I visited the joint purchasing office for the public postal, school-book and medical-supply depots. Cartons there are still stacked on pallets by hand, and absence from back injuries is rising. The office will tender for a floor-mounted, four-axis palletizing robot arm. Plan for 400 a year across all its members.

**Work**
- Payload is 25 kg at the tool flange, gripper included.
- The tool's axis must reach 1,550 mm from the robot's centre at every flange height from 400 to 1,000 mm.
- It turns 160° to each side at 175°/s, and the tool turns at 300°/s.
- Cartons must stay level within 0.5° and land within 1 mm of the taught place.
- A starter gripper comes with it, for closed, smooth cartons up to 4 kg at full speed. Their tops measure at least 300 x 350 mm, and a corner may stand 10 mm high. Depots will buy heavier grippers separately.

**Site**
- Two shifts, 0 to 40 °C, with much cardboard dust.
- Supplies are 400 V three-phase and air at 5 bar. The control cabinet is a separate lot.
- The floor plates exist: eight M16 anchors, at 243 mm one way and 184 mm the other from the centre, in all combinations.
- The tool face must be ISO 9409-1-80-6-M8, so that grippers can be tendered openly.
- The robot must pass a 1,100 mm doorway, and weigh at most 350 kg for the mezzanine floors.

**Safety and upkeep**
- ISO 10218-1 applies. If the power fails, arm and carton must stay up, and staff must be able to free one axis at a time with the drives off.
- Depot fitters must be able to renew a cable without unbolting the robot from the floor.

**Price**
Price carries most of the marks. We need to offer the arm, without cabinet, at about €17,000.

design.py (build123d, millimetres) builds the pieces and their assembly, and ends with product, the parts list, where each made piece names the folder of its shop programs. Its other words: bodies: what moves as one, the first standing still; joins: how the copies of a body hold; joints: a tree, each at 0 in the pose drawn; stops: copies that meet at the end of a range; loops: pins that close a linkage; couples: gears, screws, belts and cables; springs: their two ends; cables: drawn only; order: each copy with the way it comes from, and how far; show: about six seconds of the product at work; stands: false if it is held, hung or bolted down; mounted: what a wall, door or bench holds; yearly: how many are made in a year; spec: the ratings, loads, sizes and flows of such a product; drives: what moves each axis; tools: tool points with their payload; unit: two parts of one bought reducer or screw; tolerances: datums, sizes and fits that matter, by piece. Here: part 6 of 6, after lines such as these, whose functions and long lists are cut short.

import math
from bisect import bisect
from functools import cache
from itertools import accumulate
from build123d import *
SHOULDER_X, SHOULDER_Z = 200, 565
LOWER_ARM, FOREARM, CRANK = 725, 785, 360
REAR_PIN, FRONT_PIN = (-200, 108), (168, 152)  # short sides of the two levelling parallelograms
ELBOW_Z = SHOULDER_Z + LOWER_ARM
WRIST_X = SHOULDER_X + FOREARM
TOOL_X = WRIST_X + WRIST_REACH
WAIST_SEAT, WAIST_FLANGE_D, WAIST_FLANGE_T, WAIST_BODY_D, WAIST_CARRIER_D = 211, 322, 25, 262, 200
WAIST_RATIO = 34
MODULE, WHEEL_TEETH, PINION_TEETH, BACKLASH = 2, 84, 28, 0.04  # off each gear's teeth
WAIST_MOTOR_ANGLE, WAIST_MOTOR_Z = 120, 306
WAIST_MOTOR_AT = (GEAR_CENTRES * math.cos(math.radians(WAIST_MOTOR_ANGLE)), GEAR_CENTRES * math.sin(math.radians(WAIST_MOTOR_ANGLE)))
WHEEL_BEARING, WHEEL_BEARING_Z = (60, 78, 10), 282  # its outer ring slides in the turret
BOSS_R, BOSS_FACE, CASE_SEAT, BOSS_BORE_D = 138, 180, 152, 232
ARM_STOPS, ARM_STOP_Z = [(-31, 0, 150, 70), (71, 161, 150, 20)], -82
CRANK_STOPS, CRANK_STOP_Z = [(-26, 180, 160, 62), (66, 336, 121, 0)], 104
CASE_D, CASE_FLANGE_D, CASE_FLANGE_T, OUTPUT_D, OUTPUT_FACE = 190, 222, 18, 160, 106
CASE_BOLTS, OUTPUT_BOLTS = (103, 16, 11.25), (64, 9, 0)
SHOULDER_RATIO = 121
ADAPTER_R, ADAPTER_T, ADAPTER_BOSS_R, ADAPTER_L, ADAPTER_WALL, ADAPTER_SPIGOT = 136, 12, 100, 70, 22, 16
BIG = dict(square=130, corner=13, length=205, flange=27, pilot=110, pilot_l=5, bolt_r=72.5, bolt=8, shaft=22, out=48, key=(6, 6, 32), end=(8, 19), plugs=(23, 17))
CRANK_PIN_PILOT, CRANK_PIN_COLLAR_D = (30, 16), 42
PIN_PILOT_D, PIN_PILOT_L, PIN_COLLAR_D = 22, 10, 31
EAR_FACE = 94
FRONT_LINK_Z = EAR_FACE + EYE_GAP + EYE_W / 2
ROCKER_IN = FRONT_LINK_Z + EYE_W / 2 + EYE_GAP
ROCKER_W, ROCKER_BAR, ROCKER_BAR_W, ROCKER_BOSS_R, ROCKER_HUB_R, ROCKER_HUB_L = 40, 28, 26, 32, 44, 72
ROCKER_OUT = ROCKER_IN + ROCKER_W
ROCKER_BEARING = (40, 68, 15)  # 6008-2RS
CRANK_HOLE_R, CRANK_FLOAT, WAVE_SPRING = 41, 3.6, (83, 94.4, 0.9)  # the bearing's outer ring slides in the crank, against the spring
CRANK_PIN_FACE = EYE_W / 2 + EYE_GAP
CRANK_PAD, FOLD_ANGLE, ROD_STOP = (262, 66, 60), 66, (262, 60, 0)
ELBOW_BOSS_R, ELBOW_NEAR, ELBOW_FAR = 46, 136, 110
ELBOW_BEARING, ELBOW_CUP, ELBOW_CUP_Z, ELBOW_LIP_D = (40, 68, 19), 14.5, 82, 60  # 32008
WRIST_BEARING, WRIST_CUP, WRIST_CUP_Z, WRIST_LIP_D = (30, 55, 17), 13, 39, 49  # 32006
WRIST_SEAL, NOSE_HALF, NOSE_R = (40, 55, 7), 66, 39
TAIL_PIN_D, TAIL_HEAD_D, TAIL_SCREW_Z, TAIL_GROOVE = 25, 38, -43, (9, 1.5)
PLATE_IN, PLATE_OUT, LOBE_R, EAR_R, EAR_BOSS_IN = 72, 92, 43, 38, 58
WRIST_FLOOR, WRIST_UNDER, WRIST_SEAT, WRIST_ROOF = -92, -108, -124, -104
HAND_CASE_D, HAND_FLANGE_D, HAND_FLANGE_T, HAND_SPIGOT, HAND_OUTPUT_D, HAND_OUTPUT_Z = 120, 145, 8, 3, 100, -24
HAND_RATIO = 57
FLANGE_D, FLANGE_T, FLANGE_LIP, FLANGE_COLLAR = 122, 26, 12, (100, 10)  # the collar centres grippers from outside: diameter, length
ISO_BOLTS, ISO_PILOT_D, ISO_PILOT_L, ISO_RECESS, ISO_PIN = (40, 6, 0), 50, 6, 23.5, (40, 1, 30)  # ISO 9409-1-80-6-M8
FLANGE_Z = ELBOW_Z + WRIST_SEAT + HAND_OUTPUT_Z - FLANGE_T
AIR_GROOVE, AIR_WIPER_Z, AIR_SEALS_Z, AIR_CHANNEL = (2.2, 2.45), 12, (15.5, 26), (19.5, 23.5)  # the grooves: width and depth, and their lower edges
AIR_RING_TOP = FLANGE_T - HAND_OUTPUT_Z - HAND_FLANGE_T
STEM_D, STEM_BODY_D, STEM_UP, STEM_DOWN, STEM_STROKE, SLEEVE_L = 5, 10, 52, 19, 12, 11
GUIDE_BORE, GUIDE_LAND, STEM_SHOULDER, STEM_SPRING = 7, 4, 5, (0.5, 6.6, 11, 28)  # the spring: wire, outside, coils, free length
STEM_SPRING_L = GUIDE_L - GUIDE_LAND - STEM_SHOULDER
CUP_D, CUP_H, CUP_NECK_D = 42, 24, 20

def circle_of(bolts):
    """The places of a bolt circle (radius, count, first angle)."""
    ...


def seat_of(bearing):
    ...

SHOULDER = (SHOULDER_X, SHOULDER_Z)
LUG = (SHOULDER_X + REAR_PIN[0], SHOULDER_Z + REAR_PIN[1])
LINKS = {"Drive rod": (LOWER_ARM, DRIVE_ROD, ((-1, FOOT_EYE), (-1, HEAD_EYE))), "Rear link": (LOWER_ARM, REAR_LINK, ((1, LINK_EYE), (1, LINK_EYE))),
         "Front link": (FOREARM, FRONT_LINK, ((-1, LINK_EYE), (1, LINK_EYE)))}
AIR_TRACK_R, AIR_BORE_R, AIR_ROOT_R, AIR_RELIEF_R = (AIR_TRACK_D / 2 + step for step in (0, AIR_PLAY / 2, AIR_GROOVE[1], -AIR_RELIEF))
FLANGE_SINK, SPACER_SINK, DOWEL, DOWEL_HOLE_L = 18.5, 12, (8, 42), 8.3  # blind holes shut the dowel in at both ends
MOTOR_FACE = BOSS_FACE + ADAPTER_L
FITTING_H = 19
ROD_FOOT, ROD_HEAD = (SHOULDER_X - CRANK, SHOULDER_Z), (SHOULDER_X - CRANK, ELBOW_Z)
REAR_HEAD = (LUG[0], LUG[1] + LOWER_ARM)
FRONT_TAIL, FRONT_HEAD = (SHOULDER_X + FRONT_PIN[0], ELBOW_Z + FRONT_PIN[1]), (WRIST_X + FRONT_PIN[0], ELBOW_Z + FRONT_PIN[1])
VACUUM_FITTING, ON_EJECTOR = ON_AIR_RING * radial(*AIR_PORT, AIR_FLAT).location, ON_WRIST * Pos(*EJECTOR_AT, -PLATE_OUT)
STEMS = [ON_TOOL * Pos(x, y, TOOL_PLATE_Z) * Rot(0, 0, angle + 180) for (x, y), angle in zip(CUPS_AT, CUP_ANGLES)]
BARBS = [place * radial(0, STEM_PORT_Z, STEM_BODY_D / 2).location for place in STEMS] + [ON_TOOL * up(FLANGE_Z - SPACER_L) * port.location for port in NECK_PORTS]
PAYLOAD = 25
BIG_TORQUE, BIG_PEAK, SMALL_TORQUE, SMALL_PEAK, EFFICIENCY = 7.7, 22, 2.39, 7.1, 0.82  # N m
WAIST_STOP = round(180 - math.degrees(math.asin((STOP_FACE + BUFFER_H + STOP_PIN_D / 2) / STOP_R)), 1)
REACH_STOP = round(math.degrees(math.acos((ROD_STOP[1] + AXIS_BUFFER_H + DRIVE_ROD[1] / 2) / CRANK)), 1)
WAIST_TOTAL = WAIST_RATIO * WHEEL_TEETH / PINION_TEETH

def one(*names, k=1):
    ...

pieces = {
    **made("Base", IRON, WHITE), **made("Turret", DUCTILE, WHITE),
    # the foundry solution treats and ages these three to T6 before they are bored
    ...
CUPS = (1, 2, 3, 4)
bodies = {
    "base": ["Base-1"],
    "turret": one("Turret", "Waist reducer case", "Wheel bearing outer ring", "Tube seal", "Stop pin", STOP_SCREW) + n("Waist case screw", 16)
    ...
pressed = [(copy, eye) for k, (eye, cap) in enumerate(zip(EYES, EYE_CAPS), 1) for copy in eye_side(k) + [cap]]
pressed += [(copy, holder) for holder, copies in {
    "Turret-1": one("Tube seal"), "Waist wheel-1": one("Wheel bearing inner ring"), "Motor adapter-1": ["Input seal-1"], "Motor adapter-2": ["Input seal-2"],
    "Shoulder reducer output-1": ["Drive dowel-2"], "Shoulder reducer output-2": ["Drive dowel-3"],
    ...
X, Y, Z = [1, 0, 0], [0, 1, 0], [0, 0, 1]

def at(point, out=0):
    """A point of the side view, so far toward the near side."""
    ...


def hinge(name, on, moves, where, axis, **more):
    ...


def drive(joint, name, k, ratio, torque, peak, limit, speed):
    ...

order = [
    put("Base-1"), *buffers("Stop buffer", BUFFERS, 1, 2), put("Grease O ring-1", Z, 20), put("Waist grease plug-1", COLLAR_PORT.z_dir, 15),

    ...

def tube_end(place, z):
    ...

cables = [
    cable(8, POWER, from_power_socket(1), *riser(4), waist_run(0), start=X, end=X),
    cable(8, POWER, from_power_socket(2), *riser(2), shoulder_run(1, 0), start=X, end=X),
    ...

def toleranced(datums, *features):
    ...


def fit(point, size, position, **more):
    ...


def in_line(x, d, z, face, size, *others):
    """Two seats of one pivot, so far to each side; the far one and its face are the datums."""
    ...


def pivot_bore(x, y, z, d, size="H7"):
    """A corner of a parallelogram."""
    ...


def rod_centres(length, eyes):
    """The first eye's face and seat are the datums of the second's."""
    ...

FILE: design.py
tolerances = {
    # The crank's bearing ties both shoulder reducers together, so their seats share one axis.
    # The waist motor's pilot is jig-ground from the wheel's bearing seat: the gears' centres hold to 0.06, their backlash to 0.04 - 0.12.
    "Turret": toleranced([(SHOULDER_X + CASE_BOLTS[0], SHOULDER_Z, CASE_SEAT), (SHOULDER_X + CASE_D / 2, SHOULDER_Z, CASE_SEAT - 10)],
                         fit((SHOULDER_X + CASE_D / 2, SHOULDER_Z, 10 - CASE_SEAT), "H7", 0.07), fit((WHEEL_BEARING[1] / 2, WHEEL_BEARING_Z + 5, 0), "H7", 0.05),
                         fit((WAIST_MOTOR_AT[0] + BIG["pilot"] / 2, WAIST_MOTOR_Z - 4, -WAIST_MOTOR_AT[1]), "H7", 0.07),
                         pivot_bore(*LUG, ROCKER_OUT - PIN_PILOT_L / 2, PIN_PILOT_D)),
    "Lower arm": in_line(LOWER_ARM, seat_of(ELBOW_BEARING), ELBOW_CUP_Z + 7, -ELBOW_FAR, "JS7", pivot_bore(0, 0, -OUTPUT_FACE - 2, OUTPUT_D)),
    "Forearm": in_line(FOREARM, seat_of(WRIST_BEARING), WRIST_CUP_Z + 7, -NOSE_HALF, "JS7", pivot_bore(0, 0, 0, ELBOW_BEARING[0]),
                       fit((-CRANK, PIN_COLLAR_D / 2, -TAIL_SCREW_Z), "H7", 0.12)),
    "Wrist bracket": in_line(0, WRIST_SEAL[0], PLATE_IN + 8, -EAR_FACE, "H7", pivot_bore(*FRONT_PIN, EAR_FACE - PIN_PILOT_L / 2, PIN_PILOT_D)),
    "Crank": toleranced([(CRANK_HOLE_R + 9, 0, OUTPUT_FACE), (OUTPUT_D / 2, 0, OUTPUT_FACE + 2)],
                        pivot_bore(-CRANK, 0, CRANK_PIN_FACE + CRANK_PIN_PILOT[1] / 2, CRANK_PIN_PILOT[0])),
    "Rocker": toleranced([(0, ELBOW_LIP_D / 2 + 6, -ROCKER_W / 2), (0, seat_of(ROCKER_BEARING) / 2, 0)],
                         *(pivot_bore(*pin, way * (ROCKER_W - PIN_PILOT_L) / 2, PIN_PILOT_D) for pin, way in ((FRONT_PIN, -1), (REAR_PIN, 1)))),
    **{name: rod_centres(length, eyes) for name, (length, _, eyes) in LINKS.items()},
    "Motor adapter": toleranced([(ADAPTER_R - 3, 0, 0), (CASE_FLANGE_D / 2, 0, 3 - ADAPTER_SPIGOT)], {"at": [CASE_FLANGE_D / 2, 0, 3 - ADAPTER_SPIGOT], "size": "JS6"},
                                fit((BIG["pilot"] / 2, 0, ADAPTER_L - 3), "JS6", 0.03)),
    "Air ring": toleranced([(HAND_FLANGE_D / 2 - 2, 0, AIR_RING_TOP), (HAND_CASE_D / 2, 0, AIR_RING_TOP - 2)],
                           *(fit((AIR_ROOT_R, 0, z + 1), "H8", 0.05) for z in AIR_SEALS_Z)),
    "Tool flange": toleranced([(ISO_PILOT_D / 2, 0, FLANGE_T), (HAND_OUTPUT_D / 2, 0, FLANGE_T + FLANGE_LIP / 2)],
                              fit((*circle_of(ISO_PIN)[0], FLANGE_T / 2), "H7", 0.03, d=DOWEL[0]), fit((ISO_PILOT_D / 2, 0, ISO_PILOT_L / 2), "H7", 0.03),
                              fit((FLANGE_COLLAR[0] / 2, 0, FLANGE_COLLAR[1] / 2), "h8", 0.03),
                              *(fit((AIR_TRACK_R, 0, z + 1), "h8", 0.03, ra=0.2) for z in AIR_SEALS_Z)),
}

product = {
    "name": "4-axis palletizing robot arm",
    "yearly": 400,
    "pieces": pieces,
    "bodies": bodies,
    "joins": [[a, b, "press"] for a, b in pressed] + [[f"Suction cup-{k}", f"Cup stem-{k}", "snap"] for k in CUPS]
    + [["Duct grommet-1", "Base-1", "snap"], ["Lid gasket-1", "Box lid-1", "glue"], ["Box floor-1", "Box wall-1", "weld"]],  # TIG stitches round the outside corner
    "joints": [
        hinge("axis 1", "base", "turret", [0, 0, WAIST_SEAT], Z, range=[-160, 160]),
        # Axes 2 and 3 are both measured against the floor. The controller also keeps axis 3 less axis 2 between -70 and 65,
        # beyond which a buffer stops the drive rod or the crank against the lower arm; here each range stands alone
        hinge("axis 2", "turret", "lower arm", at(SHOULDER, -CASE_SEAT + 10), Y, range=[-30, 70]),
        hinge("axis 3", "turret", "crank", at(SHOULDER, CASE_SEAT - 10), Y, range=[-25, 65]),
        hinge("elbow", "lower arm", "forearm", at((SHOULDER_X, ELBOW_Z)), Y),
        hinge("rod foot", "crank", "drive rod", at(ROD_FOOT), Y),
        hinge("rear link foot", "turret", "rear link", at(LUG, ROCKER_OUT + 20), Y),
        hinge("rocker pivot", "forearm", "rocker", at((SHOULDER_X, ELBOW_Z), ROCKER_IN + 33), Y),
        hinge("front link tail", "rocker", "front link", at(FRONT_TAIL, FRONT_LINK_Z), Y),
        hinge("wrist pivot", "forearm", "wrist", at((WRIST_X, ELBOW_Z)), Y),
        hinge("axis 4", "wrist", "tool", [TOOL_X, 0, ELBOW_Z + WRIST_SEAT], Z, range=[-360, 360]),
        hinge("centre gear", "turret", "centre gear", [0, 0, WHEEL_BEARING_Z], Z),
        hinge("rotor 1", "turret", "rotor 1", [*WAIST_MOTOR_AT, WAIST_MOTOR_Z], Z),
        hinge("rotor 2", "turret", "rotor 2", at(SHOULDER, -MOTOR_FACE), Y),
        hinge("rotor 3", "turret", "rotor 3", at(SHOULDER, MOTOR_FACE), Y),
        hinge("rotor 4", "wrist", "rotor 4", [TOOL_X, 0, ELBOW_Z + WRIST_FLOOR], Z),
        *[{"name": f"cup {k}", "type": "slide", "on": "tool", "moves": f"cup {k}", "at": list(tube_end(STEMS[k - 1], 0)), "axis": Z, "range": [0, STEM_STROKE]}
          for k in CUPS],
    ],
    "stops": [{"joint": "axis 1", "at": way * WAIST_STOP, "between": ["Stop pin-1", f"Stop buffer-{k}"]} for way, k in ((1, 1), (-1, 2))]
    + [{"joint": f"axis {2 + k // 2}", "at": stop[0], "between": [("Lower arm-1", "Crank-1")[k // 2], f"Axis buffer-{k + 1}"]}
       for k, stop in enumerate(ARM_STOPS + CRANK_STOPS)]
    + [{"joint": "axis 3", "at": FOLD_ANGLE, "between": ["Axis buffer-5", "Lower arm-1"]},
       {"joint": "axis 2", "at": REACH_STOP, "between": ["Drive rod-1", "Axis buffer-6"]}]
    + [{"joint": f"cup {k}", "at": end, "between": one(name, "Stem guide", k=k)} for k in CUPS for end, name in ((0, "Stem lock nut"), (STEM_STROKE, "Cup stem"))],
    "springs": [{"copy": f"Stem spring-{k}", "from": [f"cup {k}", list(tube_end(STEMS[k - 1], STEM_SHOULDER))],
                 "to": ["tool", list(tube_end(STEMS[k - 1], STEM_SHOULDER + STEM_SPRING_L))]} for k in CUPS],
    "loops": [{"between": ["drive rod", "forearm"], "at": at(ROD_HEAD), "axis": Y},
              {"between": ["rear link", "rocker"], "at": at(REAR_HEAD, ROCKER_OUT + 20), "axis": Y},
              {"between": ["front link", "wrist"], "at": at(FRONT_HEAD, FRONT_LINK_Z), "axis": Y}],
    "couples": [
        {"follows": "centre gear", "drive": "axis 1", "ratio": -WAIST_RATIO, "between": ["Waist reducer centre gear-1", "Waist reducer carrier-1"],
         "unit": True},
        {"follows": "rotor 1", "drive": "centre gear", "ratio": -WHEEL_TEETH / PINION_TEETH, "between": ["Waist pinion-1", "Waist wheel-1"]},
        *[{"follows": f"rotor {k + 1}", "drive": f"axis {k + 1}", "ratio": SHOULDER_RATIO,
           "between": one("Shoulder reducer input gear", "Shoulder reducer output", k=k), "unit": True} for k in (1, 2)],
        {"follows": "rotor 4", "drive": "axis 4", "ratio": HAND_RATIO, "between": one("Wrist reducer input gear", "Wrist reducer output"), "unit": True},
    ],
    "drives": [drive("axis 1", "Waist motor", 1, WAIST_TOTAL, BIG_TORQUE, BIG_PEAK, 2940, 175),
               drive("axis 2", "Shoulder motor", 1, SHOULDER_RATIO, BIG_TORQUE, BIG_PEAK, 1960, 135),
               drive("axis 3", "Shoulder motor", 2, SHOULDER_RATIO, BIG_TORQUE, BIG_PEAK, 1960, 145),
               drive("axis 4", "Wrist motor", 1, HAND_RATIO, SMALL_TORQUE, SMALL_PEAK, 412, 300)],

    # The payload is the arm's. The four cups pull 470 N on a tight face: with a safety factor of 2 and a ramp
    # of 0.5 s they carry 4.6 kg at full speed, and 9.8 kg
    # at half the waist's speed. Heavier or porous loads take a larger gripper on the same flange.
    "tools": [{"on": "Tool flange-1", "at": [TOOL_X, 0, FLANGE_Z], "payload_kg": PAYLOAD}],
    "cables": cables,
    "order": order,
    "show": [{"move": {"axis 1": -60, "axis 2": 10, "axis 3": 10}, "seconds": 0.9}, {"move": {"axis 2": 42, "axis 3": 52}, "seconds": 0.9},
             {"move": {"axis 2": 5, "axis 3": 5}, "seconds": 0.9},
             {"move": {"axis 1": 105, "axis 4": 180, "axis 2": 20, "axis 3": -10}, "seconds": 1.4}, {"move": {"axis 2": 60, "axis 3": 25}, "seconds": 0.9},
             {"move": {"axis 1": 0, "axis 2": 0, "axis 3": 0, "axis 4": 0}, "seconds": 1.3}],
    "stands": False,
    "mounted": ["Base-1"],
    "spec": {"grams": 297000, "volts": 400, "watts": 5200, "celsius": [0, 40], "mates": [["Tool flange-1", "PCD 80"]],
             # the vacuum's way from the tool's neck to the air ring's fitting, and from a cup to its tube
             "flows": [{"of": "air", "bar": -0.85, "in": list(tube_end(BARBS[4], 6)), "out": list(tube_end(VACUUM_FITTING, FITTING_H - 4)), "bore": 1.2},
                       {"of": "air", "bar": -0.85, "in": list(tube_end(STEMS[0], 5 - STEM_DOWN - CUP_H)), "out": list(tube_end(BARBS[0], 6)), "bore": 1.2}]},
    "tolerances": tolerances,
}
